**Kick-off: crop-spraying drone**

Contract sprayers and larger farms want a battery multirotor drone that treats fields too wet, steep or broken up for a tractor. We will build 20,000 a year. It is a mid-priced working machine: cost matters, but a day lost in the season matters more.

**Work**
- Carries 40 litres (40 kg) of spray and delivers at least 10 L/min. Drops are adjustable in flight, roughly 60 to 250 microns.
- Shows the pilot how much liquid is left.
- Hovers 18 minutes with an empty tank and at least 6 minutes with a full one.
- If one motor stops with a full tank, it must still come down under control.
- Senses obstacles ahead and behind, and follows the ground.

**Size and handling**
- At most 60 kg with its battery and no liquid.
- At most 4 m across in any direction, ready to fly.
- Packs into a van space 1.7 m wide, 1.3 m long and 1.0 m high. One person prepares it without tools and, apart from lifting the battery, with no more than 100 N of hand force. It must not take off half prepared.
- A hard landing with a full tank counts as three times its weight.

**Battery**
It uses our existing pack: 52.2 V, 30 Ah, 12 kg, body 270 x 126 x 290 mm, with a bladed socket under an overhanging nose. The pack goes in and out from above in seconds.

**Environment**
Outdoors, wet with chemicals, hosed down daily: IP66, 0 to 45 °C.

**Our side**
We make cast and moulded housings for farm machinery and have our own tool room. Our moulding shop cannot hold shape in sections of 6 mm or more. Skilled fitters are few, so large units must be built and tested on benches before final assembly, and dealers must be able to change them whole.

---

I start from 90 kg at take-off: 50 kg of machine with its battery, and 40 kg of spray. That is 883 N. For control and gusts I size each of four corners for 1.68 times its share of the weight, or 370 N.

**Eight rotors inside 4 m**

Four single rotors are the simplest layout, but one dead motor drops the machine. Eight in a flat ring would fit rotors of about 1.07 m: 8 × π × 0.535² = 7.2 m² of disc. That is efficient, but it means eight arms to fold and latch at every field. I choose four arms with two rotors each, one above and one below, 1.37 m across. Their four discs give 5.9 m². The price is that the lower rotors work in the wash of the upper ones, so they get 10 % more pitch. Ready to fly, the machine spans about 3.14 by 2.82 m, and 3.59 m across its corners. The lower discs on one side pass each other with about 50 mm to spare.

Each motor is a direct-drive outrunner with a 100 x 33 mm stator, 48 rpm/V and 4 kW. A geared motor would be lighter, but it adds a gearbox in dust and spray. At 52.2 V the motor tops out at 48 × 52.2 = 2,500 rpm. I estimate 10 N m per rotor in full hover, against 11 rated and 19 peak. Full thrust needs 10 × 1.68 = 17 N m. If one motor stops, its partner can give about 1.9 times its hover thrust: 1.9 × 110 = 210 N, where the corner needs 221 N. The opposite corner must throttle back to match and the other two take the rest, so there is little in hand and it must land at once.

The bell turns on two sealed 17 x 30 x 7 bearings round a fixed hollow shaft, so the spray hose and leads can pass down through the lower motors.

The blades are filled nylon, up to 10.4 mm thick near the root to keep flutter above the motors' top speed. That must still be calculated for wet nylon, which is softer, and for a fresh charge, which turns them faster. We can't mould that in one piece, so the thick part takes two shots: a core, then a 2.6 mm skin of the same nylon.

**Arms that fold and stay put**

The arm is a carbon tube, 50 mm outside and 46 inside. Where it leaves its root, bending is 370 × 0.618 = 229 N m, and 229,000 / 3,480 mm³ gives 66 MPa. An aluminium tube of that size would weigh about 590 g instead of 333 g, a kilogram more over four arms.

At the hinge the moment is 370 × 0.76 = 280 N m. A 12 mm shoulder bolt carries it in two cheeks whose middles are 77 mm apart: 3.7 kN each from lift alone, or 48 MPa on 6.35 mm of casting; the latch's pull and the stop's push bring the worse one to about 72 MPa, where A380 yields at about 160. The seat's pad is 8 mm thick and held by four M6 bolts; its bending stress isn't worked out yet. Two 10 mm spring pins take the twist, 183 N m at the rear.

A plain locking pin would leave play that the rotors would hammer. Instead, a lever on a link presses its nose past dead centre into a steel catch and draws the root against a stop. I set it to 90 N at the handle, for an estimated 3 kN in the link. That acts 62 mm from the hinge, so it holds 186 N m. The tilted thrust and one motor's torque ask for about 61 + 19 = 80 N m. A magnet in the lever and a detector on the arm block the start if a lever is open.

The side tubes rise 8.5° toward the tail, so the rear arms fold above the front ones. Each folded arm snaps between two rubber bumpers.

**Weighing the spray**

A float reads badly in a tilting tank, so the tank stands on three load cells, rated at 50 kg at the sides and 100 kg in front. It is 286 mm wide between side tubes 300 mm apart; the 7 mm each side lets a full tank bulge without touching. It is blown in HDPE with a 3 mm wall, and I estimate 42 L to the brim.

Two 6 L/min pumps with magnetic couplings need no shaft seals. Fixed nozzles tie drop size to flow, so I use spinning discs, 68 mm across at 12,000 rpm. Throwing 0.1 kg/s off the rim at 43 m/s takes 0.1 × 0.034 × 43 = 0.15 N m; the motor is rated at 0.17.

**Frame and legs**

Two 26 x 64 mm aluminium box tubes and two cross tubes form the frame. Sleeves inside keep the bolts from crushing the walls. The legs are two bent hoops of 28 x 1.5 mm tube, tied by two crossbars. Below its clamp each leg bends outward, so that the feet stand 707 mm apart fore and aft and almost under the clamps' bolts. In a 3 g landing each leg takes 660 N. Of the bolts that cross the tube, the one in the rear leg's fixing has the longest arm to the foot, 68 mm. The section left there is 579 mm³, which gives 660 × 68 / 579 = 78 MPa.

**Making 20,000**

Hinge seats, roots, mounts, motor bases and hubs are die-cast in A380, with their seats, lands, bores and threads machined. One root casting serves all four corners, because it can be turned over. The mount is two identical halves. Frame members are sawn extrusions drilled in jigs. Covers, carriers and clamps are moulded with ribs and thin walls. Shafts are turned in stainless steel. Stators, magnet rings, carbon tubes, radars, cameras, pumps, flight modules and load cells are bought.

The arm tubes are four different parts, because the cross bolt that sets each pod's twist is drilled at its own angle. I accept that for an arm that can't be set wrongly.

**Wires past a hinge**

Each speed controller gets its own pair of 6 mm² cores. They bend round a spool on the hinge and lie in waves in the arm tube, which pay out up to an estimated 58 mm as the arm folds. Sealed plugs in the arm and under the pod cover let an arm, controller or motor come off whole. The controllers are potted, so they are replaced, not repaired.

**Order of building**

The frame is bolted up with its ducts and hinge seats, then takes legs, crossbars and rear radar. The nose and tail electronics go on as tested units. Arms are built on benches, hung and latched; propellers and spray lances follow. The tank drops in with its pumps, and the battery goes in last.

**Check against the brief**

- 40 litres: not shown. The 42 L to the brim is an estimate with 5 % to spare, so the volume must be taken from the model.
- 10 L/min: to be tested. The pumps are rated at 12 L/min, but the hoses down the lances are only 4.5 mm in the bore, so the pressure they need must be worked out first. Drop size: to be tested.
- Liquid shown: met by the load cells; accuracy in flight to be tested.
- 18 minutes empty: missed by the sum, and still to be tested. 1,566 Wh / 5,200 W = 18 minutes, with nothing left in the pack, and it has to land with some charge. I see no cheap cure, so I ask the buyer: will a shorter hover do, or may the pack grow within the 60 kg? At that limit a corner needs 100 × 9.81 / 4 = 245 N with a full tank, against the 210 N left when a motor stops, so motor failure must be worked out for the heavier pack first. The model still has the 1,566 Wh pack.
- 6 minutes full: power grows as mass to the 1.5, so 5.2 × 1.8^1.5 = 12.6 kW and 7.5 minutes. To be tested.
- Motor failure: to be tested; by the sum above it can just carry its weight, with little in hand. How long the partner stands 19 N m without overheating must be calculated.
- Obstacles and ground: nose and rear radars and a stereo camera are fitted; to be tested.
- 60 kg: met at the 50 kg design mass. The parts may add up to 54 kg. That still meets the limit, but empty hover would fall to about 16 minutes, a miss, so the masses must be totalled and trimmed before release.
- 4 m: met, 3.59 m across the corners.
- Van space: met, about 1.4 m wide, 1.1 m long and 0.87 m high. The lower rear blades point 38° outward when stowed and set the width.
- 100 N, no tools: met at the latch levers, 90 N; the pull that frees a folded arm from its bumpers is to be tested. Lifting the machine from the van is a miss: 38 kg without battery is 373 N. It needs a hoist, or a ramp with a winch, which isn't in the model. On each side the front arm folds first, because the rear one lies above it. With both front arms folded, both rear arms out and no battery, I estimate the weight about 300 mm behind the middle. Feet 285 mm back would let it tip, so the rear feet stand 365 mm back. If both rear arms are swung forward first, their lances stop against the front arms with the weight about 310 mm ahead, and the front feet stand 342 mm ahead. That leaves only 32 mm on an estimate, so it isn't shown that it stays upright on level ground whatever the order: the balance must be found from weighed parts, and the front feet moved forward if need be; to be tested. On a slope, finish one side before starting the other.
- No take-off half prepared: the arm detectors cover the latches; to be tested. Nothing senses a loose battery or tank cap yet; both need a switch.
- Hard landing: the hoops meet it by calculation, 78 MPa where 6061-T6 yields at about 240; the whole machine is to be tested. The front load cell carries about 43 % of the liquid: 40 × 0.43 × 3 = 52 kg, too much for a 50 kg cell, so this one is rated at 100 kg.
- Battery: met. It slides down two guides onto the blades and latches.
- IP66: to be tested. It rests on sealed modules, potted boards and sealed plugs; the covers only shed spray. Resistance to chemicals is open: the cap's seal is EPDM, which solvents can swell, so it needs FKM or a soak test.
- 0 to 45 °C: to be tested.
- Bench-built units, changed whole: met in the order above for arms, electronics and tank; their bench tests are still to be written.
- Cost: not costed.

design.py (build123d, millimetres) builds the pieces and their assembly, and ends with product, the parts list, where each made piece names the folder of its shop programs. Its other words: bodies: what moves as one, the first standing still; joins: how the copies of a body hold; joints: a tree, each at 0 in the pose drawn; stops: copies that meet at the end of a range; followers: pushed along until they touch; cables: drawn only; order: each copy with the way it comes from, and how far; show: about six seconds of the product at work; bends: pressed aside as the other moves; yearly: how many are made in a year; spec: the ratings, loads, sizes and flows of such a product; drives: what moves each axis; tools: tool points with their payload; balances: it walks, flies, swims or balances; tolerances: datums, sizes and fits that matter, by piece. Part 1 of 5:

FILE: design.py
"""Coaxial spraying drone with a 40 litre tank: four folding arms, eight rotors, two spinning-disc atomizers.

The nose points to -y, the craft's left is +x, and the origin lies on the floor midway between the feet.
"""
from functools import cache
from math import atan2, ceil, cos, degrees, radians, sin, tan

from build123d import *


X, Y, Z = Vector(1, 0, 0), Vector(0, 1, 0), Vector(0, 0, 1)
SIDES = (1, -1)  # left, right
CLEAR = {3: 3.4, 4: 4.5, 5: 5.5, 6: 6.6, 8: 8.5}  # clearance holes
PITCH = {3: 0.5, 4: 0.7, 5: 0.8, 6: 1, 8: 1.25, 12: 1.75, 14: 1}  # M14 is fine
PILOT = {2.9: 2.3, 3.5: 2.8, 4.2: 3.3}  # for tapping screws

# ---- Frame: two side tubes that rise toward the tail, and two upright cross tubes
DECK_Z, DECK_SLOPE = 551, 8.5
DECK = Pos(0, 0, DECK_Z) * Rot(DECK_SLOPE, 0, 0)
SIDE_IN, SIDE_OUT, SIDE_H, SIDE_WALL = 150, 176, 64, 2.5
SIDE_FROM, SIDE_TO = -350, 330
CROSS_W, CROSS_H, CROSS_WALL = 42, 44, 2
CROSS = {"front": (-293, 504), "rear": (246, 588)}  # y, z
PORTS = [(y, z) for y in (-15, 15) for z in (-16, 16)]  # screw ports of the cross tubes
PORT_D, PORT_DEPTH = 10, 16
CABLE_HOLE, GROMMET_HOLE = 25, 14
SLEEVE_HOLE, SEAT_SLEEVE_HOLE = 8.2, 10.2  # every bolt through a tube of the frame clamps on a sleeve
DOWEL_D, DOWEL_Y, DOWEL_LENGTH = 10, 28, 10  # two spring pins locate each hinge seat and take the 183 N m that twist its pad
DUCT_W, DUCT_H, DUCT_WALL, DUCT_SPAN = 12.4, 52, 0.8, (-165, 190)  # keeps the cables in a side tube off the screws' tips; glued at its middle only, so that it can grow

# ---- Arms: hinge point, sweep from abeam, rise, lean of the hinge about the arm, twist of the pod, fold angle
ARM = {"front": dict(hinge=(226, -305, 497), sweep=-30, rise=6.8, lean=6, twist=12.5, fold=116.4),
       "rear": dict(hinge=(224, 260, 586), sweep=38.5, rise=-1.5, lean=11.5, twist=5, fold=123)}
CORNERS = [("front", -1), ("front", 1), ("rear", 1), ("rear", -1)]  # arms 1 to 4
ARM_LENGTH, TUBE_D, TUBE_WALL, TUBE_PAST = 760, 50, 2, 42
HINGE_OFF, HINGE_D, HINGE_SLEEVE = 12, 12, 16
BOLT_SEAT, BOLT_PAD, HINGE_WASHER = 41.5, 12, 8  # the bolt's plain shoulder bears in both cheeks, where they are 6.35 thick; a thick washer keeps the nut off its end
SPOOL_D, SPOOL_HALF = 36, 27.9  # the harness bends round a spool on the hinge sleeve
ROOT_HALF, ROOT_SIDE, ROOT_FROM, ROOT_END, ROOT_LUG = 33, 34, 14, 76, 17
SLEEVE_D, SLEEVE_BORE, SLEEVE_END, ROOT_BOLT_X = 58, 50.2, 142, 128
SHIM_D, SHIM_T = 32, 2
FORK_IN, FORK_OUT, FORK_REACH, STOP_T, STOP_END = 35.15, 39.5, 33, 6, 52
STOP_RELIEF, STOP_RIM = 1, 28.4  # the root bears on the stop wall with its two rims only, close to the cheeks
PAD_T, PAD_BLEND = 8, 1.5  # the seat's bolted pad bears the arm's 280 N m at full thrust
FORK_SLOT, FORK_FLOOR, FORK_CUTTER, CHEEK = 54, -8, 14, 2  # the milled lands of the fork, and how far its cheeks stand over them
LINK_PIN, LEVER_PIN, PIN_D = (42, -50), (126, -50), 6
LINK_GRIP, LEVER_GRIP, CLIP_GROOVE, CLIP_T = 82, 33, 4, 0.7  # the pins, with E-clips DIN 6799
CATCH_FROM, CATCH_X, CATCH_TO, CATCH_HALF, CATCH_TOP, CATCH_HOOK = 92, 101, 112, 8, -58, 2.5
CATCH_RAMP = (124.5, -36.5)  # the end of the 45 degree ramp that leads the lever's nose into the catch's cup
CATCH_PLAY, SET_Y, SET_LENGTH, ABUTMENT, ABUTMENT_TOP = 0.8, -41.5, 12, (84.5, 91), -46.5  # a set screw moves the catch until the lever takes 90 N and the link pulls 3 kN
CATCH_SLACK = 0.1  # as fitted, before the set screw is drawn up
NOSE_R, NOSE_OVER, CUP_R = 4, 0.9, 4.6  # the lever's nose, how far it stands past dead centre, and the cup in which it rolls
LINK_OPEN, LEVER_OPEN, LEVER_FREE, LEVER_TIP = 53.5, 127, 100, 80  # from LEVER_FREE on, the nose is clear of the catch
CLAW_X, CLAW_W, CLAW_T, CLAW_SEAT, CLAW_WRAP = 46, 18, 0.8, 21, 112  # from the lever's pin: a spring claw snaps round the arm and keeps the lever shut without any preload
MAGNET_X, MAGNET_FACE, DETECTOR_H = 26, 15, 8  # from the lever's pin: the detector on the arm reads a magnet in the shut lever
CRADLE_Y, CRADLE_REACH, CRADLE_R, CRADLE_SCREW = {"front": -142, "rear": 98}, 76, 28, (9, -55)
CRADLE_LIFT = {"front": -0.3, "rear": 1.6}  # a rear arm comes into its cradle from above
BUMPER_X, BUMPER_D, BUMPER_H, BUMPER_HOLE, JAW_R, JAW_T = 11, 14, 5.6, 10, 28.3, 3.4  # a rubber bumper in each jaw closes 2.3 behind the folded arm
TUBE_END_RIVET = 316

# ---- Motor pod: z along the rotor axis, from the arm's centre line
MOUNT_TOP, MOUNT_GAP, MOUNT_D = 46, 0.5, TUBE_D + 7
CLAMP_SCREWS = (11, 33)
POD_BOLT_X, POD_BOLT_SEAT, POD_BOLT_HOLE = 25, 29.5, 5.3  # a bolt through both halves of the mount and the tube sets the pod's twist; its holes are ISO 273 fine
BASE_SCREWS = [(x, y) for x in (-20, 20) for y in (-20, 20)]
BELL_D, BASE_T, VENT_R, VENT_HOLE, LEAD_ANGLE = 108, 3.5, 45.5, 9.6, 150
DRAIN_R, DRAIN_HOLE, DRAINS = 30, 4, 8  # rain and wash water leave the base's cup between its ribs and its screws
STATOR_D, STATOR_BORE, STATOR_Z, STATOR_H, SLOTS, POLES = 100, 74, 58, 33, 36, 42
SHAFT_D, BEARING_D, BEARING_W = 17, 30, 7  # bearing 6903-2RS
BEARING_SEAT, SHAFT_SEAT = BEARING_D - 0.02, SHAFT_D + 0.03  # press fits: the turning outer rings in the warmed hub, and the shaft in its base
RING_Z, RING_TOP, RING_BORE = 56, 99, 105
HUB_FROM, WEB_Z, WEB_TOP, PAD_TOP = 61, 97, 101, 110
FAN_D, FAN_TOP, FAN_T, FAN_VANES, FAN_SCREW_Y = 134, 108, 2, 24, 44
PIVOT_R, PIVOT_D, WASHER_D, WASHER_T = 42, 12, 32, 1
EYE_D, EYE_T, EYE_FLAT = 38, 11, 18.4
BLADE_Z = PAD_TOP + WASHER_T + EYE_T / 2
SPRING_Z, SPRING_GAP = PAD_TOP + 2 * WASHER_T + EYE_T, 0.7
SPRING_D, SPRING_BORE, SPRING_H = 24, 17, 1.6  # a wave spring in a groove of the clamp presses each blade between its two washers with 67 N
SPRING_TURNS, SPRING_STRIP = 3, 0.25
CLAMP_Z, CLAMP_T, DOME_TOP = SPRING_Z + SPRING_GAP, 6, 137
BEARING_Z = (64, CLAMP_Z - BEARING_W)
SHAFT_TOP = CLAMP_Z - 0.3
NECK_D, NECK_END, SPIGOT_D, SPIGOT_END = 18, 153, 16, 177  # adapter shaft, M18 x 1.5
COVER_HALF, COVER_BAND, COVER_R, COVER_LIP, COVER_NOSE, COVER_BOLT = 56, 24, 72, 58, 90, (-58, 33)
ESC_FROM, ESC_TO, ESC_IN, ESC_BODY, ESC_OUT, ESC_HALF = -174, -74, 32, 52, 62, 26
ESC_SCREWS = [(ESC_FROM + 20, 38), (ESC_TO - 6, 38)]
ESC_MID, ESC_BOARD_Y, ESC_BOARD, ESC_BOARD_SCREWS = (ESC_FROM + ESC_TO) / 2, 44, (92, 39), (-41, 35)
ESC_PLUS, ESC_MINUS, ESC_PLUG, ESC_PHASES = (-5, 4.8), (-5, -3.6), (7, 0), [(42, y) for y in (-8, 0, 8)]  # where the leads meet the board
ESC_LAMPS = [(-43.2, y) for y in (-12, 12)]
ESC_BAND, ESC_BAND_TOP, ESC_LENS, ESC_WALL = (-163, -124), 64, 8.5, 2.4
ESC_DRAW, ESC_PEG_D, ESC_SLOT = 0.5, 8, (16, 12)  # the gap that the brackets' screws draw on, their peg in the tube, and half the harness slot
PHASE_PLUG_AT, PHASE_PITCH, SUPPLY_PLUG_X = (-59, 36), 6.5, (62, 98)
SUPPLY_PLUGS = [(9, 4.6), (-9, 4.6), (-9, -4.6), (9, -4.6)]  # across and up in the arm's root, to either side of the bolts that cross the tube
LANCE_KNEE, ATOMIZER_X, ATOMIZER_D, ATOMIZER_Z, LANCE_WALL = -232, -76, 48, (-372, -312), 2.4
LANCE_SCREWS = [(-18, -182), (18, -182), (ATOMIZER_X - 27, -346), (ATOMIZER_X + 27, -346)]
DISC_D, DISC_H, DISC_Z = 68, 4, -379

# ---- Blades: distance from the pivot, leading edge, chord, thickness, pitch angle. These sections keep flutter above the motors' 2500 rpm
BLADE_ROWS = [(8, 15, 30, 10, 0), (26, 15, 31, 10.4, 0), (50, 16, 38, 10.4, 7), (90, 21, 60, 10, 17), (145, 26, 81, 9.4, 20), (200, 27, 84, 8.8, 18),
              (300, 25, 73, 7.4, 14), (420, 21, 59, 5.8, 11), (540, 17, 47, 4.2, 9), (615, 13, 40, 3.2, 8), (644, 6, 32, 2.4, 7.5)]
LOWER_PITCH = 1.1  # the lower blades work in the wash of the upper ones
FOIL = [(0.03, 0.5), (0.12, 0.88), (0.28, 1), (0.55, 0.72), (0.8, 0.35)]  # share of the chord, share of the thickness
TRAIL_T, CAMBER = 1, 0.03
SKIN, CORE_EDGE, CORE_END, CORE_HUB, CORE_EYE = 2.6, 1.2, 420, 17, 32
CORE_FOIL = [(0.08, 0.76), (0.28, 1), (0.66, 0.57)]
ROTOR_ANGLE = [(99, 99), (95, 91), (88, 60), (48, 168)]  # upper and lower, from each arm
BLADE_FOLD = [(-91.5, 126.5), (-124.5, 112.5)]  # upper and lower, for a rotor that turns anticlockwise
STOW = {"front": (7, 15), "rear": (6, 38)}  # how far the folded blades point away from the body

# ---- Landing gear: corners of a hoop as y and height along its leaning plane
HOOP_D, HOOP_WALL, HOOP_X, HOOP_LEAN = 28, 1.5, 225, 6.2
HOOP_R = 62  # the tube bears no tighter bend
HOOP_PATH = [(-308, 428), (-352.1, 145), (-492, -15.9), (-271.8, 7.2), (-157, 122), (180, 122), (295, 7.2), (515.1, -15.9), (373.5, 147), (290, 518)]  # bent outward below the crossbars, so that the craft stays upright while its arms are folded
SOCKET_D, SOCKET_DEPTH, SOCKET_BOLT = 36, 48, 32
LEG_BOLTS = {"front": (-341, -262), "rear": (212, 318)}  # along the side tube
BAR_D, BAR_Z, TEE_WALL, TEE_HALF, TEE_REACH = 18, 211, 3, 34, 58
TEE_SCREWS, TEE_PIN = [(25, 22), (20, -26)], 48
REAR_RADAR_Y, REAR_RADAR_D, REAR_RADAR_X = 59, 84, (-60, 78, 115)  # behind the rear crossbar: the dome's end, its foot, and the end of its base
RADAR_CLAMPS, RADAR_CLAMP_W, RADAR_CLAMP_SCREW, RADAR_CLAMP_T, RADAR_CLAMP_GAP = (-66, 86), 12, 16.5, 4.5, 0.5

# ---- Tank: facets of the left half as a point and a normal
TANK_WALL, TANK_EDGE, TANK_BLEND, SUMP_Z, SUMP_FRONT, SUMP_BACK = 3, 9, 4, 244, -236, 74
FILLER = Pos(132, -54, 773) * Rot(DECK_SLOPE, 0, 0) * Rot(0, 9, 0)  # top of the cap; the tank is drawn about this point
FILLER_D, CAP_D, CAP_H, CAP_T, VENT_BORE = 96, 118, 24, 2.5, 8
LUG_Z, LUG_D, LUG_HALF, LUG_SLOPE, CAP_TURN = -18.5, 2, 12, 0.5, 57.5  # the cap's four-lug twist lock
SEAL_BORE, SEAL_COLLAR, SEAL_T, SEAL_SQUEEZED = 82, 84.4, 3, 2  # the foam seal is stretched 3 % over a collar in the cap
TANK_TOP = [((196, -36, 650), (1, -0.02, -0.003)), ((196, -36, 650), (1, 0.02, 0.003)), ((0, 0, 728), (0, 0, 1)), ((0, -47, 728), (0, -0.26, 1)),
            ((196, -43, 700), (1, 0, 1)), ((196, -43, 700), (1, -0.27, 1)), ((0, -205, 687), (0, -0.53, 0.85)), ((0, -262, 0), (0, -1, 0)),
            ((193, -203, 0), (0.72, -0.69, 0)), ((0, 86, 0), (0, 1, 0)), ((194, 58, 0), (0.6, 0.8, 0)),
            ((0, -26, 589), (0, tan(radians(DECK_SLOPE)), -1))]
SUMP_HALF = SIDE_IN - 7  # the full tank bulges, and must hang clear of the side tubes to be weighed
TANK_SUMP = [((SUMP_HALF, 0, 415), (1, -0.015, -0.002)), ((SUMP_HALF, 0, 415), (1, 0.03, 0.004)), ((0, SUMP_FRONT, 0), (0, -1, 0)), ((143, -204, 0), (1, -1, 0)),
             ((0, -236, 345), (0, -0.72, -0.69)), ((146, 0, 305), (0.76, 0.085, -0.65)), ((0, 0, SUMP_Z), (0, 0, -1)), ((0, SUMP_BACK, 0), (0, 1, 0)),
             ((0, 27, SUMP_Z), (0, 0.5, -0.87)), ((0, 0, 625), (0, 0, 1))]
TANK_CHANNEL = [((36, 0, 714), (1, -0.05, -0.5)), ((0, 0, 714), (0, -0.04, -1)), ((0, -20, 714), (0, -0.7, -0.7)), ((0, 200, 0), (0, 1, 0)), ((0, 0, 800), (0, 0, 1))]
TANK_NOTCH = [((40, -240, 0), (1, 0.1, 0)), ((0, -240, 596), (0, 0.05, 1)), ((0, -238, 0), (0, 1, 0)), ((0, -400, 0), (0, -1, 0)), ((0, 0, 500), (0, 0, -1))]
TANK_GRIP = [((42, 86, 0), (1, -0.4, 0)), ((0, 74, 0), (0, -1, 0)), ((0, 74, 650), (0, -0.6, -0.8)), ((0, 200, 0), (0, 1, 0)), ((0, 0, 800), (0, 0, 1))]  # the channel steps down the back
OUTLET_Y, OUTLET_D = -40, 25
GUARD_FRONT, GUARD_BACK, GUARD_TOP, GUARD_WALL, GUARD_STUDS = -2, 89, 470, 2, [(90, 430), (90, 320)]
GUARD = [((149, 0, 415), (1, 0.03, 0.004)), ((149.5, 0, 303), (0.76, 0.085, -0.65)), ((0, 0, 239), (0, 0.02, -1)), ((0, GUARD_BACK, 0), (0, 1, 0)),
         ((0, -60, 0), (0, -1, 0)), ((0, 0, 600), (0, 0, 1))]
PUMP_Y, PUMP_Z, PUMP_SCREWS = 50, 210, [(36, 254), (62, 254)]
METER_SCREWS, ADAPTER_SCREWS = [(-30, 300), (30, 300)], [(-44, 366), (44, 366)]
CELL_V, CELL_SCREWS, FRONT_CELL_SCREWS = 45, (-26, -12), (-9, 9)  # load cells
BUTTON_V, BUTTON_D, SOCKET_PLAY = 10, 16, 1  # each side cell's button stands in a socket under the tank's shoulder

# ---- Nose and tail: facets of the left half
SHELL_WALL, SHELL_EDGE = 2.5, 5
NOSE_BODY = [((0, -434, 513), (0, -0.46, 0.89)), ((0, -350, 556), (0, -0.3, 0.95)), ((197, -266, 0), (1, -0.04, 0)), ((193, -350, 536), (0.66, -0.3, 0.69)),
             ((60, -447, 500), (0.12, -1, -0.08)), ((180, -431, 0), (0.92, -0.39, 0)), ((0, -440, 436), (0, -0.62, -0.78)), ((0, -400, 403), (0, -0.04, -1)),
             ((190, -380, 452), (0.74, -0.1, -0.66)), ((0, -200, 0), (0, 1, 0))]
NOSE_RIDGE = [((0, -491, 528), (0, -0.37, 0.93)), ((0, -320, 590), (0, -0.04, 1)), ((0, -491, 528), (0, -0.95, -0.31)), ((44, -491, 528), (0.7, -0.33, 0.64)),
              ((44, -491, 528), (0.8, -0.58, -0.13)), ((96, -400, 0), (1, -0.03, 0)), ((0, -462, 438), (0, -0.5, -0.87)), ((0, -200, 0), (0, 1, 0)), ((0, -400, 420), (0, -0.04, -1))]
NOSE_RIM, NOSE_SPLIT, WAVE_T = -266, 430, 0.5
NOSE_NOTCH = (174, -358, 556)  # x, y and z of the corner that is cut away round each front hinge
LAMP_AT, LAMP_W, LAMP_H, LAMP_FACE = (160, 476), 34, 76, -441
STEREO_AT, STEREO_FACE, STEREO_SCREW = (56, 494), -472, 28
RADAR_Y, RADAR_D, RADAR_FOOT, RADAR_JOINT, RADAR_TOP = -424, 76, 86, 607, 697
VENT_AT, VENT_W, VENT_L = (72, -382), 17, 52
SHELF_Z, SHELF_T, SHELF_HALF, SHELF_FRONT, SHELF_FOOT, SHELF_TOP = 521, 4, 56, -434, 455, 552  # sensor bracket
PLATE_T, PLATE_CABLE = 3, (-70, 421)
PLATE_Y = CROSS["front"][0] - CROSS_W / 2 - PLATE_T  # front face of the front plate
NOSE_SCREW, CHIN_SCREW, SHELF_SCREW = (118, 555), (100, 418), (40, 542)
CAMERA_AT, CAMERA_HALF, CAMERA_FOOT, CAMERA_TOP = (0, -440, 377), 25, 401, 452
CAMERA_SCREW, YOKE_SCREW = (14, 468), (9, 418)
PEDESTAL_SCREW, RADAR_SCREW_Z, SINK_SCREWS = (24, -408), 600, [(51, -390), (51, -374)]
LAMP_SCREW_X, LAMP_SCREWS = 141, (-24, -6, 6, 24)
SIGNAL_AT, SIGNAL_BOARD, SIGNAL_EAR = (0, -347, 476), (224, 68), (124, 33)
SIGNAL_SCREWS = [(x, z) for x in (-107, -54, 0, 54, 107) for z in (-29.5, 29.5)]
SIGNAL_SOCKETS = {"rear radar": (-101, 10), "arm 1": (-82, 22), "detector 1": (-65, 22), "load cells": (-36, 22), "detector 2": (43, 22), "arm 2": (68, 22), "spray": (95, 15),
                  "lamp 2": (-96, -17), "link 2": (-65, -14), "nose radar": (-32, -6), "link 1": (66, -14), "lamp 1": (96, -17), "vision": (99, -4)}
MODULE_X, MODULE_SCREW, AVIONICS_SCREWS, BOARD_T, BOARD_HOLE = 65, (19, 4), [(-12, -6), (28, -6)], 2, 3.2
AVIONICS_PLUG, GASKET = (sum(x for x, _ in AVIONICS_SCREWS) / 2, AVIONICS_SCREWS[0][1]), (14, 7.5)  # a gasket, half so long and wide, seals each module's connector
TAIL_BODY = [((0, 228, 678), (0, 0.1, 1)), ((0, 345, 666), (0, 0.5, 0.87)), ((0, 402, 632), (0, 1, -0.085)), ((0, 270, 508), (0, 0.05, -1)),
             ((144, 228, 0), (1, 0.035, 0)), ((138, 374, 0), (0.6, 0.8, 0)), ((142, 280, 568), (0.86, 0.05, -0.5)), ((143, 228, 660), (0.52, 0.1, 0.85)), ((0, 150, 0), (0, -1, 0))]
TAIL_SHOULDER = [((0, 228, 659), (0, 0.025, 1)), ((196, 228, 0), (1, 0.03, 0)), ((192, 312, 0), (0.6, 0.8, 0)), ((0, 345, 0), (0, 1, 0)),
                 ((0, 228, 610), (0, 0.03, -1)), ((0, 150, 0), (0, -1, 0))]
TAIL_PANEL, TAIL_RECESS = 72, 7  # half width and depth of the sunk middle panel
TAIL_RIM, TAIL_SKIRT, TAIL_BAY = 228, 638, (64, 277)
TAIL_SCREWS = [(116, 636), (70, 535)]
RTK_AT, RTK_H = (166, 280), 39
POWER_Y, POWER_Z, POWER_EAR = CROSS["rear"][0] + CROSS_W / 2, 588, 128
POWER_OUTLINE = [(118, -18), (118, 8), (104, 22), (74, 22), (62, 34), (62, 54), (50, 66)]  # right half of the power board
POWER_SCREWS, POWER_STAND, POWER_T = [(112, -12), (62, -12), (55, 46)], 12, 2.4
POWER_SLOT, POWER_SLOT_Y, POLE_PITCH, POLE_HOLE = (26, 8), 26, 10, 4.5
FIELD_AT, FIELD_HOLE, FIELD = (20, 55), 1.7, [(2.9 * u, 2.8 * v) for u in range(-3, 4) for v in range(-2, 3)]  # the pins of each battery pole
POWER_SOCKETS = {"front": (15, 6), "rear": (44, 6), "link": (76, 11), "detector": (77, -8), "arm": (99, 2)}  # one of each on either side
CONNECTOR_HALF, CONNECTOR_FRONT, CONNECTOR_Z = 44, 244, (622, 650)
CONNECTOR_SCREW = (56, 623)
BATTERY_HALF, BATTERY_Y, BATTERY_Z = 135, (94, 220), (400, 690)
GUIDE_Y, GUIDE_W, GUIDE_D, GUIDE_Z, GUIDE_SCREWS = 168, 46, 14.5, (445, 620), [(-10, 560), (10, 594)]
HOSE_CLIP_AT = (SIDE_IN + 7, 154, 470)


# ======================================================================== plain shapes and features

def block(x0, x1, y0, y1, z0, z1):
    return Solid.make_box(abs(x1 - x0), abs(y1 - y0), abs(z1 - z0), Plane((min(x0, x1), min(y0, y1), min(z0, z1))))


def peg(a, b, d, d_end=None):
    """A cylinder from a to b, or a cone if the second diameter is given."""
    a, b = Vector(a), Vector(b)
    if d_end is None:
        return Solid.make_cylinder(d / 2, (b - a).length, Plane(a, z_dir=b - a))
    return Solid.make_cone(d / 2, d_end / 2, (b - a).length, Plane(a, z_dir=b - a))


def boss(a, b, d, draft=1.0):
    """A round boss, d across at a, that narrows toward b."""
    return peg(a, b, d, d - 2 * (Vector(b) - Vector(a)).length * tan(radians(draft)))


def cored(a, b, d):
    """A moulded hole, d across halfway, whose pin narrows from a to b."""
    spread = (Vector(b) - Vector(a)).length * tan(radians(0.6))
    return peg(a, b, d + spread, d - spread)


def across_y(y):
    """The sketch plane at y, with x to the right and z up. Its normal is -y."""
    return Plane.XZ.offset(-y)


def outline(points, r=0):
    with BuildSketch() as sketch:
        area = sum(a[0] * b[1] - b[0] * a[1] for a, b in zip(points, [*points[1:], points[0]]))
        Polygon(*(points if area > 0 else points[::-1]), align=None)
        if r:
            fillet(sketch.vertices(), r)
    return sketch.sketch.face()


def oblong(u0, u1, v0, v1, r=0):
    return outline([(u0, v0), (u1, v0), (u1, v1), (u0, v1)], r)


def mirrored(half):
    """A whole outline from its right half."""
    return [*half, *((-u, v) for u, v in half[::-1])]


def prism(face, plane, length, draft=0.0):
    """A face on a plane, drawn along the plane's normal (against it if negative); it narrows by the draft."""
    way, start = plane.z_dir * length, plane * face
    if not draft:
        return Solid.extrude(start, way)
    start = start if start.normal_at().dot(way) > 0 else -start
    return Solid.extrude_taper(start, way, draft)


def crowned(face, plane, half, draft):
    """A prism with draft to both sides of its plane."""
    return prism(face, plane, half, draft).fuse(prism(face, plane, -half, draft))


def spun(profile):
    """A solid of revolution about z from (r, z) corners."""
    return Solid.revolve(Plane.XZ * outline(profile), 360, Axis.Z)


def faceted(facets, inset=0.0, edge=0.0):
    """A convex body from the facets of its left half. inset moves every facet inward; edge rounds the creases."""
    with BuildPart() as body:
        Box(3000, 3000, 3000)
        for (x, y, z), (nx, ny, nz) in facets:
            for side in SIDES if nx else (1,):
                normal = Vector(side * nx, ny, nz).normalized()
                split(bisect_by=Plane(Vector(side * x, y, z) - normal * inset, z_dir=normal), keep=Keep.BOTTOM)
        if edge:
            fillet(body.edges(), edge)
    return body.solid()


def seated(at, out=Z):
    """The place of a screw or nut that bears at this point and stands out that way."""
    return Plane(Vector(at), z_dir=Vector(out)).location


def point(place, *at):
    return (place * Pos(*at)).position


def way(place, direction):
    return point(place, Vector(direction)) - place.position


def hole(at, along, d, depth, thread=0, ream=False):
    """A hole drilled to depth at its tip; with thread, tapped so deep at size d."""
    return dict(at=Vector(at), along=Vector(along).normalized(), d=d, depth=depth, thread=thread, ream=ream)


def drilled(holes):
    """What the holes take away. Threads are plain, at their major diameter."""
    cuts = []
    for h in holes:
        r = (round(h["d"] - PITCH[h["d"]], 1) if h["thread"] else h["d"]) / 2
        mouth = [(h["d"] / 2, -0.6), (h["d"] / 2, h["thread"]), (r, h["thread"])] if h["thread"] else [(r, -0.6)]
        cuts.append(seated(h["at"], h["along"]) * spun([(0, -0.6), *mouth, (r, h["depth"] - 0.6 * r), (0, h["depth"])]))
    return cuts


def tapped(d, at, along, length, pitch=None, male=False):
    """A thread of a bought unit."""
    return {"male": male, "d": d, "pitch": pitch or PITCH[d], "from": xyz(at), "to": xyz(Vector(at) + Vector(along) * length)}


def bores(threads):
    return [peg(Vector(t["from"]) - (Vector(t["to"]) - Vector(t["from"])).normalized() * 0.5, t["to"], t["d"]) for t in threads]


def xyz(vector):
    return [round(value, 4) for value in Vector(vector)]


def cut(*shapes):
    add(list(shapes), mode=Mode.SUBTRACT)


def put(*shapes):
    add(list(shapes))


# ======================================================================== frames of the arms

def hand(end, side):
    """1 if the arm folds anticlockwise seen from above, else -1."""
    return side if end == "front" else -side


def arm_frame(end, side):
    """x along the arm, z up the hinge axis, the origin on the tube's centre line."""
    arm = ARM[end]
    x, y, z = arm["hinge"]
    heading = arm["sweep"] if side > 0 else 180 - arm["sweep"]
    return Pos(side * x, y, z) * Rot(0, 0, heading) * Rot(0, -arm["rise"], 0) * Rot(-side * arm["lean"], 0, 0) * Pos(0, -hand(end, side) * HINGE_OFF, 0)


def root_frame(end, side):
    """As the arm's frame, but turned over where that is needed for the arm to fold toward +y."""
    return arm_frame(end, side) * Rot(0 if hand(end, side) > 0 else 180, 0, 0)


def pod_frame(end, side):
    return arm_frame(end, side) * Pos(ARM_LENGTH, 0, 0) * Rot(side * ARM[end]["twist"], 0, 0)


def folded(end, side, angle):
    return root_frame(end, side) * Pos(0, HINGE_OFF, 0) * Rot(0, 0, angle) * Pos(0, -HINGE_OFF, 0)


def hoop_frame(side):
    """The hoop's plane is its yz plane."""
    return Pos(side * HOOP_X, 0, HOOP_D / 2) * Rot(0, -side * HOOP_LEAN, 0)


def leg_frame(end, side):
    """At the upper end of a leg, z up along it, x square to the hoop's plane."""
    top, knee = (HOOP_PATH[0], HOOP_PATH[1]) if end == "front" else (HOOP_PATH[-1], HOOP_PATH[-2])
    return hoop_frame(side) * Pos(0, *top) * Rot(-degrees(atan2(top[0] - knee[0], top[1] - knee[1])), 0, 0)


def bar_joint(end, side):
    """Where a crossbar's centre line meets the leg's."""
    leg = leg_frame(end, side)
    return point(leg, 0, 0, (BAR_Z - leg.position.Z) / way(leg, Z).Z)


ROOTS = [root_frame(*corner) for corner in CORNERS]
PODS = [pod_frame(*corner) for corner in CORNERS]
OVER = Rot(180, 0, 0)
MOTORS = [pod * turn for pod in PODS for turn in (Location(), OVER)]  # upper, lower, upper ...
ROTORS = [pod * Rot(0, 0, angle) * turn for pod, angles in zip(PODS, ROTOR_ANGLE) for angle, turn in zip(angles, (Location(), OVER))]
SPIN = [1, -1, -1, 1, 1, -1, -1, 1]  # 1: anticlockwise seen from above


# ======================================================================== blades

def foil_point(row, spin, pitch, share, height):
    """At a share of the chord, so high over the camber line."""
    x, lead, chord, _, angle = row
    y, arch = lead - share * chord, 4 * CAMBER * (chord - BLADE_ROWS[0][2]) * share * (1 - share)
    return Vector(x, spin * y, y * tan(radians(angle * pitch)) + arch + height)


def foil_points(row, spin, pitch):
    """One section of a blade: leading edge, back and face (each from front to rear)."""
    heights = [*((share, full * row[3] / 2) for share, full in FOIL), (1, TRAIL_T / 2)]
    return foil_point(row, spin, pitch, 0, 0), *([foil_point(row, spin, pitch, share, side * height) for share, height in heights] for side in SIDES)


def core_sections(spin):
    """Back and face of the core at each row; upper and lower blades share it."""
    return [[[foil_point(row, spin, (1 + LOWER_PITCH) / 2, share, side * max(full * row[3] / 2 - SKIN, CORE_EDGE / 2)) for share, full in CORE_FOIL] for side in SIDES]
            for row in BLADE_ROWS if row[0] <= CORE_END]


@cache
def blade_core(spin):
    """Its hub stands on the mould's pin; pins that draw back hold its far end."""
    half = [(0, EYE_T / 2), (CORE_HUB / 2, EYE_T / 2), (CORE_HUB / 2 + 0.1, EYE_T / 2 - SKIN), (CORE_EYE / 2 - 0.1, EYE_T / 2 - SKIN)]
    with BuildPart() as part:
        put(spun([*half, (CORE_EYE / 2, 0), *((r, -z) for r, z in half[::-1])]), Solid.make_loft([Wire.make_polygon([*back, *face[::-1]]) for back, face in core_sections(spin)], ruled=True))
        Cylinder(PIVOT_D / 2 + 0.1, 2 * EYE_T, mode=Mode.SUBTRACT)
        split(bisect_by=Plane.YZ.offset(0.5 - CORE_EYE / 2))  # takes the gate
    return part.part


def make_blade_core_ccw():
    return blade_core(1)


def make_blade_core_cw():
    return blade_core(-1)


@cache
def blade_wing(spin, pitch):
    sections = []
    for row in BLADE_ROWS:
        lead, back, face = foil_points(row, spin, pitch)
        steps = [0, *(share ** 0.5 for share, _ in FOIL), 1]
        skin = Edge.make_spline([*face[::-1], lead, *back], parameters=[*(-s for s in steps[:0:-1]), *steps])
        sections.append(Wire([skin, Edge.make_line(back[-1], face[-1])]))
    return Solid.make_loft(sections)


def blade_outside(spin, pitch):
    r = EYE_D / 2
    with BuildPart() as part:
        put(spun([(0, -EYE_T / 2), (r - 0.3, -EYE_T / 2), (r, 0), (r - 0.3, EYE_T / 2), (0, EYE_T / 2)]), blade_wing(spin, pitch))
        Cylinder(PIVOT_D / 2 + 0.1, 2 * EYE_T, mode=Mode.SUBTRACT)
        split(bisect_by=Plane.YZ.offset(-EYE_FLAT))  # takes the gate
    return part.part


def blade(spin, pitch):
    with BuildPart() as part:
        put(blade_outside(spin, pitch))
        cut(blade_core(spin))
    return part.part


def make_upper_blade_ccw():
    return blade(1, 1)


def make_upper_blade_cw():
    return blade(-1, 1)


def make_lower_blade_ccw():
    return blade(1, LOWER_PITCH)


def make_lower_blade_cw():
    return blade(-1, LOWER_PITCH)


# ======================================================================== pod cover

def pod_plan(r, nose, z):
    """Round toward the arm, drawn out to a ridge at the far side."""
    turn = 42
    shoulder = [Vector(r * cos(radians(turn)), side * r * sin(radians(turn)), z) for side in SIDES]
    tip = Vector(nose, 0, z)
    bulge = [(p + tip) / 2 + Vector(2.5, side * 2, 0) * (nose - r + 6) / 18 for p, side in zip(shoulder, SIDES)]
    return Wire([Edge.make_three_point_arc(shoulder[0], (-r, 0, z), shoulder[1]), Edge.make_three_point_arc(shoulder[1], bulge[1], tip),
                 Edge.make_three_point_arc(tip, bulge[0], shoulder[0])])


def pod_cover_room():
    return spun([(0, -70), (BELL_D / 2 + 1, -70), (BELL_D / 2 + 1, -43), (50, -38), (50, 38), (BELL_D / 2 + 1, 43), (BELL_D / 2 + 1, 70), (0, 70)])


def pod_lead_way():
    """For the motor leads."""
    return prism(oblong(-100, -20, -13, 13), across_y(-1), -47, 2)


def make_pod_cover():
    """One foam half; the other is the same piece, turned over."""
    rows = [(COVER_LIP + 2, COVER_LIP + 4, -COVER_HALF), (COVER_R, COVER_NOSE, -COVER_BAND), (COVER_R, COVER_NOSE, COVER_BAND), (COVER_LIP + 2, COVER_LIP + 4, COVER_HALF)]
    with BuildPart() as part:
        put(Solid.make_loft([pod_plan(*row) for row in rows], ruled=True))
        split(bisect_by=Plane.XZ, keep=Keep.BOTTOM)
        cut(pod_cover_room(), peg((-90, 0, 0), (0, 0, 0), TUBE_D + 0.4), pod_lead_way())
        for side in SIDES:
            x, z = COVER_BOLT[0], side * COVER_BOLT[1]
            cut(cored((x, 13, z), (x, 0, z), CLEAR[4]), prism(oblong(x - 25, x + 5.5, z - 5, z + 5, 4), across_y(13), -60, -1.5))
    return part.part


# ======================================================================== landing hoop

def hoop_holes():
    """Along each leg from its end: for the leg fixing and for the tee clamp."""
    return [(end, depth) for end in ARM for depth in (SOCKET_BOLT, (bar_joint(end, 1) - leg_frame(end, 1).position).length)]


def make_hoop():
    with BuildPart() as part:
        with BuildLine(Plane.YZ) as path:
            FilletPolyline(*HOOP_PATH, radius=HOOP_R)
        with BuildSketch(Plane(path.wire() @ 0, z_dir=path.wire() % 0)):
            Circle(HOOP_D / 2)
            Circle(HOOP_D / 2 - HOOP_WALL, mode=Mode.SUBTRACT)
        sweep(path=path.wire())
        for end, depth in hoop_holes():
            cut(hoop_frame(1).inverse() * leg_frame(end, 1) * peg((0, -20, -depth), (0, 20, -depth), CLEAR[5]))
    return part.part


# ======================================================================== tank

def filler_neck(inset):
    r, top = FILLER_D / 2 - inset, -CAP_T - SEAL_SQUEEZED + 4 * bool(inset)
    return spun([(0, -95), (r, -95), (r, top), (0, top)])


def neck_lug():
    """A ramp draws the cap onto its seal, a land keeps it there, and a rib stops it."""
    r, top = FILLER_D / 2, LUG_Z + 5
    ring = spun([(r - 1, LUG_Z - LUG_SLOPE), (r + LUG_D, LUG_Z + LUG_SLOPE * LUG_D), (r + LUG_D, top - 2), (r - 1, top + 1)])
    ramp = outline([(-LUG_HALF - 3, LUG_Z - 1), (-4, LUG_Z - 1), (LUG_HALF + 3, LUG_Z + 2.8), (LUG_HALF + 3, top + 1), (-LUG_HALF - 3, top + 1)])
    stop = spun([(r - 1, LUG_Z - 4), (r + LUG_D, LUG_Z - 3), (r + LUG_D, top - 2), (r - 1, top - 2)]) & block(r - 8, r + 8, -LUG_HALF - 3, -LUG_HALF, LUG_Z - 5, top)
    return (ring & prism(ramp, Plane.YZ.offset(r - 8), 16)).fuse(stop)


def lug_hollow():
    r = FILLER_D / 2 - TANK_WALL
    return spun([(r - 1, LUG_Z - 1), (r + 0.2, LUG_Z + 1.4), (r + 0.6, LUG_Z + 2.4), (r + 0.2, LUG_Z + 3.4), (r - 1, LUG_Z + 6)]) & block(0, r + 8, -LUG_HALF - 2, LUG_HALF - 2, -CAP_H, 0)


@cache
def tank_body(inset):
    """The tank's outside, or with inset the room in it, about the filler."""
    with BuildPart() as body:
        put(faceted(TANK_TOP, inset, TANK_EDGE - inset))
        for shape in (faceted(TANK_SUMP, inset, TANK_EDGE - inset), FILLER * filler_neck(inset)):
            put(shape)
            fillet(body.edges(Select.NEW), TANK_BLEND + inset)
        for room in (TANK_CHANNEL, TANK_NOTCH, TANK_GRIP):
            cut(faceted(room, -inset, TANK_BLEND + 1 + inset))
            fillet(body.edges(Select.NEW), TANK_BLEND + 2 - inset)
        put(*(FILLER * Rot(0, 0, 90 * k) * (lug_hollow() if inset else neck_lug()) for k in range(4)))
    return body.solid().transform_shape(Matrix(FILLER.inverse().wrapped.Transformation()))


def tank_holes():
    return [hole(point(FILLER.inverse(), 0, OUTLET_Y, SUMP_Z), way(FILLER.inverse(), Z), OUTLET_D, 15)]


def make_tank():
    with BuildPart() as part:
        put(tank_body(0))
        cut(tank_body(TANK_WALL), *drilled(tank_holes()))
    return part.part


CAP_LUG_FACE = [(FILLER_D / 2 + out, LUG_Z + LUG_SLOPE * out) for out in (0.1, LUG_D + 0.8)]


def cap_sector(profile):
    return Rot(0, 0, 180) * spun(profile) & block(0, CAP_D, -LUG_HALF, LUG_HALF, -CAP_H, 9)


def cap_window():
    """The mould reaches each lug through a slot outside the seal."""
    (inner, _), (outer, _) = CAP_LUG_FACE
    return cap_sector([*CAP_LUG_FACE, (outer + 0.25, 6), (inner - 0.25, 6)])


def make_tank_cap():
    r, ((inner, _), (outer, _)) = FILLER_D / 2 + LUG_D + 0.4, CAP_LUG_FACE
    with BuildPart() as part:
        put(spun([(0, 0), (r + 1.5, 0), (r + 2.5, -1), (r + 2.9, -CAP_H + 2.5), (CAP_D / 2 - 3.1, -CAP_H + 2.5), (CAP_D / 2 - 3, -CAP_H), (r + 0.3, -CAP_H),
                  (r - 0.1, -CAP_T), (0, -CAP_T)]))
        with PolarLocations(0, 4):
            put(cap_sector([(inner + 0.2, LUG_Z + 3), (outer + 1, LUG_Z + 3), (outer + 1, LUG_Z - 5), (inner + 0.2, LUG_Z - 1.6)]))
            cut(cap_window())
        with PolarLocations(0, 8):
            put(prism(oblong(r + 1.2, CAP_D / 2, -1.5, 1.5), Plane.XY.offset(-CAP_H), CAP_H - 2, 0.7))  # finger ribs
        with PolarLocations(0, 2):
            put(prism(oblong(-1.1, 1.1, 8, r - 4), Plane.XY.offset(-0.5), 4.5, 1))
        put(spun([(SEAL_COLLAR / 2 - 1.6, 1 - CAP_T), (SEAL_COLLAR / 2 + 0.05, 1 - CAP_T), (SEAL_COLLAR / 2 - 0.05, -CAP_T - 5), (SEAL_COLLAR / 2 - 1.4, -CAP_T - 5)]))
        put(spun([(7, -0.5), (9.2, -0.5), (9, 4), (7.2, 4)]))
        Cylinder(VENT_BORE / 2, 10, mode=Mode.SUBTRACT)
    return part.part


def flat_ring(outside, inside, thickness):
    with BuildPart() as part:
        with BuildSketch():
            Circle(outside / 2)
            Circle(inside / 2, mode=Mode.SUBTRACT)
        extrude(amount=thickness)
    return part.part


def make_cap_seal():
    return flat_ring(FILLER_D - 0.5, SEAL_BORE, SEAL_T)


def guard_bosses():
    return [*mirrored(PUMP_SCREWS), *METER_SCREWS, *ADAPTER_SCREWS]


def make_tank_guard():
    """The tray behind the sump that carries the pumps, the flow meter and the spray adapter."""
    with BuildPart() as part:
        put(faceted(GUARD, 0, 6))
        cut(faceted(GUARD, GUARD_WALL, 6 - GUARD_WALL), block(-200, 200, -100, GUARD_FRONT, 0, 700), block(-200, 200, -100, 200, GUARD_TOP, 700))
        for x, z in guard_bosses():
            put(boss((x, GUARD_BACK - 1, z), (x, GUARD_BACK - 12, z), 7.4))
            cut(cored((x, GUARD_BACK - 12, z), (x, GUARD_BACK, z), PILOT[3.5]))
        for x, z in mirrored(GUARD_STUDS):
            cut(peg((x, GUARD_BACK + 1, z), (x, GUARD_BACK - 5, z), CLEAR[5]))
    return part.part


# ======================================================================== nose

@cache
def nose_skin(inset):
    return faceted(NOSE_BODY, inset, SHELL_EDGE - inset).fuse(faceted(NOSE_RIDGE, inset, SHELL_EDGE - inset))


def nose_notches():
    """Open toward the tail: room for the hinge seats and the legs."""
    x, y, z = NOSE_NOTCH
    return [block(side * edge, side * 260, start, -100, 380, top) for side in SIDES for edge, start, top in ((x, y, z), (154, -346, 470))]


def nose_windows():
    """Formed from the front: lamps, stereo lenses and the camera bracket."""
    (x, z), w, h = LAMP_AT, LAMP_W / 2 + 0.5, LAMP_H / 2 + 0.5
    return [*(prism(oblong(side * x - w, side * x + w, z - h, z + h, 10.5), across_y(-396), 130, -1) for side in SIDES),
            *(peg((side * STEREO_AT[0], -446, STEREO_AT[1]), (side * STEREO_AT[0], -520, STEREO_AT[1]), 14, 16.5) for side in SIDES),
            prism(oblong(-CAMERA_HALF - 1, CAMERA_HALF + 1, 380, CAMERA_TOP + 1, 2), across_y(-418), 110, -1)]


def nose_roof_openings():
    """Formed from above: the radar's opening and the two vents."""
    x, y = VENT_AT
    vents = [prism(oblong(side * x - VENT_W / 2, side * x + VENT_W / 2, y - VENT_L / 2, y + VENT_L / 2, 4), Plane.XY.offset(524), 150, -1) for side in SIDES]
    return [peg((0, RADAR_Y, 524), (0, RADAR_Y, 674), RADAR_FOOT + 1, RADAR_FOOT + 6), *vents]


def make_nose_cover():
    with BuildPart() as part:
        put(nose_skin(0))
        cut(nose_skin(SHELL_WALL), block(-300, 300, NOSE_RIM, 0, 0, 900), block(-300, 300, -600, 0, 0, NOSE_SPLIT), *nose_notches())
        for x, z in mirrored([NOSE_SCREW]):
            put(boss((x, -400, z), (x, PLATE_Y, z), 9.4, 0.6) & faceted(NOSE_BODY, SHELL_WALL / 2))
            cut(boss((x, PLATE_Y + 1, z), (x, PLATE_Y - 40, z), PILOT[4.2] + 0.15, 0.6) & faceted(NOSE_BODY, SHELL_WALL))
        cut(*nose_windows(), *nose_roof_openings())
    return part.part


def screw_well(x, z, floor, outward, length):
    """A sunk screw seat along y: its post, the well in it, and the hole in its floor."""
    end, seat = (x, floor + outward * length, z), (x, floor + outward * SHELL_WALL, z)
    flare = 2 * length * tan(radians(0.8))
    return peg((x, floor, z), end, 13.6, 13.6 + flare), peg(seat, end, 9.4, 9.4 + flare), peg((x, floor - outward, z), end, CLEAR[4])


def chin_wells():
    return [screw_well(x, z, PLATE_Y, -1, 160) for x, z in mirrored([CHIN_SCREW])]


def make_chin_cover():
    with BuildPart() as part:
        put(nose_skin(0))
        cut(nose_skin(SHELL_WALL))
        put(*(post & faceted(NOSE_BODY, SHELL_WALL / 2) for post, _, _ in chin_wells()))
        cut(block(-300, 300, PLATE_Y, 0, 0, 900), block(-300, 300, -600, 0, NOSE_SPLIT - 0.3, 900), *nose_notches(), nose_windows()[-1])
        cut(*(shape for _, *hollow in chin_wells() for shape in hollow))
    return part.part


def carrier_ears():
    return [(side * SIGNAL_EAR[0], SIGNAL_AT[2] + up * SIGNAL_EAR[1]) for up in SIDES for side in SIDES]


def lamp_screws():
    return [(side * LAMP_SCREW_X, LAMP_AT[1] + z) for side in SIDES for z in LAMP_SCREWS[:2]]


PLATE_OUTLINE = mirrored([(110, 409), (148, 444), (148, 534), (128, 562.5), (109, 562.5), (100, 552)])
PLATE_WINDOWS = [[(side * 36, 433), (side * 108, 433), (side * 108, 474), (side * 36, 474)] for side in SIDES]
CLINCH_HOLE = 5.4  # for the self-clinching M4 nuts


def plate_holes():
    plain = [*carrier_ears()[:2], *lamp_screws(), *mirrored([NOSE_SCREW]), *mirrored([SHELF_SCREW])]
    return [*((at, CLEAR[4]) for at in plain), *((at, CLINCH_HOLE) for at in plate_nuts()), (PLATE_CABLE, GROMMET_HOLE),
            *(((x, SIGNAL_AT[2] + y), CLEAR[3]) for x, y in AVIONICS_SCREWS)]


def plate_nuts():
    return [*carrier_ears()[2:], *mirrored([CHIN_SCREW])]


def make_front_plate():
    """Drawn flat; its y is the height above the floor."""
    with BuildPart() as part:
        with BuildSketch():
            put(outline(PLATE_OUTLINE, 5))
            cut(*(outline(window, 6) for window in PLATE_WINDOWS))
            for at, d in plate_holes():
                with Locations(at):
                    Circle(d / 2, mode=Mode.SUBTRACT)
        extrude(amount=PLATE_T)
    return part.part


def shelf_section():
    front, back, top = SHELF_FRONT, PLATE_Y, SHELF_Z + SHELF_T
    return outline([(front, SHELF_FOOT), (front + 5, SHELF_FOOT), (front + 5, SHELF_Z), (back, SHELF_Z), (back, SHELF_TOP), (back - 6, SHELF_TOP), (back - 6, top), (front, top)], 1.5)

def sensor_bracket_holes():
    top = SHELF_Z + SHELF_T
    return [*(hole((x, SHELF_FRONT, z), Y, 4, 11, thread=7) for x, z in mirrored([CAMERA_SCREW]) + mirrored([(STEREO_SCREW, STEREO_AT[1])])),
            *(hole((x, PLATE_Y, z), -Y, 4, 12, thread=8) for x, z in mirrored([SHELF_SCREW])),
            *(hole((x, y, top), -Z, 4, 10, thread=6) for x, y in mirrored([PEDESTAL_SCREW])),
            *(hole((x, y, top), -Z, CLEAR[3], 7) for x, y in mirrored(SINK_SCREWS)), hole((0, RADAR_PLUG_Y, top), -Z, GROMMET_HOLE, 10)]


def make_sensor_bracket():
    """A Z profile that carries the radar, the stereo bar, the camera and the two heat sinks."""
    with BuildPart() as part:
        extrude(Plane.YZ * shelf_section(), amount=SHELF_HALF, both=True)
        cut(*drilled(sensor_bracket_holes()))
    return part.part


RADAR_DECK, RADAR_PLUG_Y = RADAR_JOINT - 14, RADAR_Y + 14


def radar_screw_seats():
    taper = atan2((RADAR_FOOT - RADAR_D) / 2, RADAR_JOINT - SHELF_Z - SHELF_T)
    r = RADAR_D / 2 + (RADAR_JOINT - RADAR_SCREW_Z) * tan(taper)
    return [(Vector(side * r, RADAR_Y, RADAR_SCREW_Z), Vector(side * cos(taper), 0, sin(taper))) for side in SIDES]


def pedestal_holes():
    return [hole(at, -out, CLEAR[3], 5.5) for at, out in radar_screw_seats()]


def pedestal_room():
    foot = SHELF_Z + SHELF_T
    return peg((0, RADAR_Y, foot), (0, RADAR_Y, RADAR_DECK - 2.5), RADAR_FOOT - 5, RADAR_D - 3)


def pedestal_blank():
    foot = SHELF_Z + SHELF_T
    with BuildPart() as part:
        put(peg((0, RADAR_Y, foot), (0, RADAR_Y, RADAR_JOINT), RADAR_FOOT, RADAR_D))
        cut(pedestal_room(), peg((0, RADAR_Y, RADAR_DECK), (0, RADAR_Y, RADAR_JOINT), RADAR_D - 5.5, RADAR_D - 5))
        for x, y in mirrored([PEDESTAL_SCREW]):
            put(peg((x, y, foot), (x, y, RADAR_DECK - 1), 12.4, 14))
            cut(peg((x, y, foot + 3), (x, y, RADAR_DECK + 0.5), 8.2, 9.8), peg((x, y, foot - 1), (x, y, foot + 4), CLEAR[4]))
        cut(peg((0, RADAR_PLUG_Y, RADAR_DECK - 3), (0, RADAR_PLUG_Y, RADAR_DECK + 1), 16))  # for the radar's plug
    return part.part


def make_radar_pedestal():
    with BuildPart() as part:
        put(pedestal_blank())
        cut(*drilled(pedestal_holes()))
    return part.part


def camera_bracket_body(inset):
    facets = [((CAMERA_HALF, SHELF_FRONT, CAMERA_TOP), (1, -0.03, -0.04)), ((0, SHELF_FRONT, CAMERA_TOP), (0, -0.03, 1)), ((0, SHELF_FRONT, CAMERA_FOOT), (0, -0.03, -1)),
              ((0, -470, CAMERA_TOP), (0, -1, -0.3)), ((0, -400, 0), (0, 1, 0))]
    return faceted(facets, inset, 4 - inset)


YOKE_TAB_Y = SHELF_FRONT - 6


def make_camera_bracket():
    with BuildPart() as part:
        put(camera_bracket_body(0))
        cut(camera_bracket_body(2.5), block(-40, 40, SHELF_FRONT, -390, 380, 470), block(-15, 15, YOKE_TAB_Y - 0.5, -390, 380, 410))
        put(prism(oblong(-20, 20, CAMERA_TOP - 1.5, CAMERA_SCREW[1] + 7, 1), across_y(SHELF_FRONT), 3))
        for x, z in mirrored([CAMERA_SCREW]):
            cut(peg((x, SHELF_FRONT + 1, z), (x, SHELF_FRONT - 4, z), CLEAR[4]))
        for x, z in mirrored([YOKE_SCREW]):
            put(boss((x, -470, z), (x, YOKE_TAB_Y, z), 7) & camera_bracket_body(1.2))
            cut(cored((x, YOKE_TAB_Y, z), (x, YOKE_TAB_Y - 11, z), PILOT[2.9]))
    return part.part


def board(face, thickness, screws, *leads):
    """leads: the diameter and places of the large plated holes."""
    with BuildPart() as part:
        with BuildSketch():
            put(face)
            for d, places in ((BOARD_HOLE, screws), *leads):
                with Locations(*places):
                    Circle(d / 2, mode=Mode.SUBTRACT)
        extrude(amount=thickness)
    return part.part


def module_screws():
    return [(side * MODULE_X + end * MODULE_SCREW[0], MODULE_SCREW[1]) for side in SIDES for end in SIDES]


def make_signal_board():
    w, h = (size / 2 for size in SIGNAL_BOARD)
    return board(oblong(-w, w, -h, h, 3), BOARD_T, SIGNAL_SCREWS + module_screws() + AVIONICS_SCREWS)


CARRIER_LEG = PLATE_Y - SIGNAL_AT[1]


def make_signal_carrier():
    """In the board's frame: the board lies on z = 0, the legs go down to the front plate."""
    w, h = (size / 2 + 0.5 for size in SIGNAL_BOARD)
    ears = [(sx * SIGNAL_EAR[0], sz * SIGNAL_EAR[1]) for sx in SIDES for sz in SIDES]
    with BuildPart() as part:
        put(prism(oblong(-w - 4.5, w + 4.5, -h - 4.5, h + 4.5, 5), Plane.XY, -2.5))
        cut(prism(oblong(-w + 3, w - 3, -h + 3, h - 3, 3), Plane.XY.offset(1), -5))
        put(prism(oblong(-w - 2.2, w + 2.2, -h - 2.2, h + 2.2, 5), Plane.XY, 5, 1).cut(prism(oblong(-w, w, -h, h, 3), Plane.XY, 6, -1)))
        for x, y in SIGNAL_SCREWS:
            put(boss((x, y, 0), (x, y, -10), 6.6))
            cut(cored((x, y, -10), (x, y, 0), PILOT[2.9]))
        for x, y in ears:
            put(peg((x, y, 0), (x, y, -2.5), 21), peg((x, y, -1), (x, y, -CARRIER_LEG), 14, 12.8))
            cut(peg((x, y, -CARRIER_LEG + 3), (x, y, 1), 8.4, 9.6), peg((x, y, -CARRIER_LEG - 1), (x, y, -5), CLEAR[4]))
    return part.part


# ======================================================================== tail

@cache
def tail_skin(inset):
    sunk = [((x, y - TAIL_RECESS * ny, z - TAIL_RECESS * nz), (nx, ny, nz)) for (x, y, z), (nx, ny, nz) in TAIL_BODY[:3]]
    panel = faceted([((TAIL_PANEL, 400, 660), (1, -0.04, -0.03)), ((0, 100, 0), (0, -1, 0)), ((0, 500, 0), (0, 1, 0)), ((0, 0, 800), (0, 0, 1)), ((0, 0, 400), (0, 0, -1))], -inset)
    with BuildPart() as body:
        put(faceted(TAIL_BODY, inset, SHELL_EDGE - inset), faceted(TAIL_SHOULDER, inset, SHELL_EDGE - inset))
        cut(panel.cut(faceted(sunk, inset)))
    return body.solid()


def tail_notches():
    """Open toward the nose: room for the cross tube, the side tubes and their cables, and the battery's plug."""
    return [block(-300, 300, 100, POWER_Y + 2, 400, 617), block(-TAIL_BAY[0], TAIL_BAY[0], 100, TAIL_BAY[1], 600, 700),
            *(block(side * 132, side * 300, 100, 364, 586, TAIL_SKIRT) for side in SIDES)]


TAIL_SEAT = POWER_Y + 14


def tail_wells():
    return [screw_well(x, z, TAIL_SEAT, 1, 150) for x, z in mirrored(TAIL_SCREWS)]


def rtk_frame(side):
    (_, y, z), normal = TAIL_SHOULDER[0]
    return Plane((side * RTK_AT[0], RTK_AT[1], z - normal[1] * (RTK_AT[1] - y)), x_dir=X, z_dir=normal).location


def rtk_holes():
    return [peg(point(rtk_frame(side), 0, 0, -4), point(rtk_frame(side), 0, 0, -4) + Z * 80, 12.6, 15.4) for side in SIDES]


def make_rear_housing():
    with BuildPart() as part:
        put(tail_skin(0))
        cut(tail_skin(SHELL_WALL))
        put(*(post & tail_skin(SHELL_WALL / 2) for post, _, _ in tail_wells()))
        cut(block(-300, 300, 100, TAIL_RIM, 400, 800), *tail_notches(), *rtk_holes())
        cut(*(shape for _, *hollow in tail_wells() for shape in hollow))
    return part.part


def make_power_board():
    slot = Pos(0, POWER_SLOT_Y) * SlotOverall(*POWER_SLOT)
    pins = mirrored([(FIELD_AT[0] + x, FIELD_AT[1] + y) for x, y in FIELD])
    poles = mirrored([(x, y + up * POLE_PITCH / 2) for x, y in (POWER_SOCKETS[end] for end in ARM) for up in SIDES])
    return board(outline(mirrored(POWER_OUTLINE), 3).cut(slot), POWER_T, mirrored(POWER_SCREWS), (POLE_HOLE, poles), (FIELD_HOLE, pins))


def make_power_carrier():
    """In the power board's plane, on the rear cross tube: z points aft."""
    shape = mirrored([(80, -62), (128, -22), (136, -8), (136, 24), (126, 58), (CONNECTOR_HALF + 3, 64), (CONNECTOR_HALF + 3, 30)])
    with BuildPart() as part:
        put(prism(outline(shape, 4), Plane.XY, 2.5))
        for y in (-22, 26):
            put(prism(oblong(-120, 120, y - 0.9, y + 0.9), Plane.XY.offset(2), 6, 1))
        for x, y in mirrored(POWER_SCREWS):
            put(boss((x, y, 2), (x, y, POWER_STAND), 6.8))
            cut(cored((x, y, POWER_STAND), (x, y, 0), PILOT[2.9]))
        for x, z in mirrored(TAIL_SCREWS):
            put(boss((x, z - POWER_Z, 2), (x, z - POWER_Z, TAIL_SEAT - POWER_Y), 8.6))
            cut(cored((x, z - POWER_Z, TAIL_SEAT - POWER_Y), (x, z - POWER_Z, 0), PILOT[4.2]))
        for side in SIDES:
            cut(peg((side * CONNECTOR_SCREW[0], CONNECTOR_SCREW[1] - POWER_Z, -1), (side * CONNECTOR_SCREW[0], CONNECTOR_SCREW[1] - POWER_Z, 4), CLEAR[4]))
            cut(peg((side * POWER_EAR, 0, -1), (side * POWER_EAR, 0, 4), CLEAR[4]), prism(oblong(side * 12, side * 56, -52, -30, 5), Plane.XY.offset(-1), 5))
    return part.part


def corner_cover_body(inset):
    return faceted([((SIDE_OUT + 2.5 - CORNER_X, 0, 0), (1, 0.03, 0)), ((0, 0, 31), (0, 0.03, 1)), ((0, 0, -31), (0, 0.03, -1)), ((0, 44, 0), (0, 1, 0)),
                    ((0, -60, 0), (0, -1, 0))], inset, 12 - inset)


CORNER_X, RIVET_D = 161, 4  # middle of the corner cover, and its plastic rivet


def corner_cover_window():
    return prism(oblong(-40, -8, -19, 19), across_y(-1), -34, 2)


def corner_cover_blank():
    """Leads the cables from the side tube's rear end into the housing; x outward, y along the tube."""
    x, rivet = SIDE_OUT - CORNER_X, TUBE_END_RIVET - SIDE_TO
    with BuildPart() as part:
        put(corner_cover_body(0))
        cut(corner_cover_body(2.2), block(-40, 40, -80, 0, -40, 40), corner_cover_window())
        put(prism(oblong(x - 0.02, x + 2.5, -9, 9), across_y(1), 8 - rivet, 0.55))
    return part.part


def make_corner_cover():
    with BuildPart() as part:
        put(corner_cover_blank())
        cut(*drilled(corner_cover_holes()))
    return part.part


def corner_cover_holes():
    return [hole((SIDE_OUT - CORNER_X + 2.4, TUBE_END_RIVET - SIDE_TO, 0), -X, RIVET_D + 0.8, 5)]


def guide_section():
    w = GUIDE_W / 2
    return outline([(0, -w), (0, w), (-GUIDE_D, w), (-GUIDE_D, w - 3), (-3, w - 3), (-3, 3 - w), (-GUIDE_D, 3 - w), (-GUIDE_D, -w)], 1)


def guide_holes():
    return [hole((0, y, z), -X, CLEAR[4], 6) for y, z in GUIDE_SCREWS]
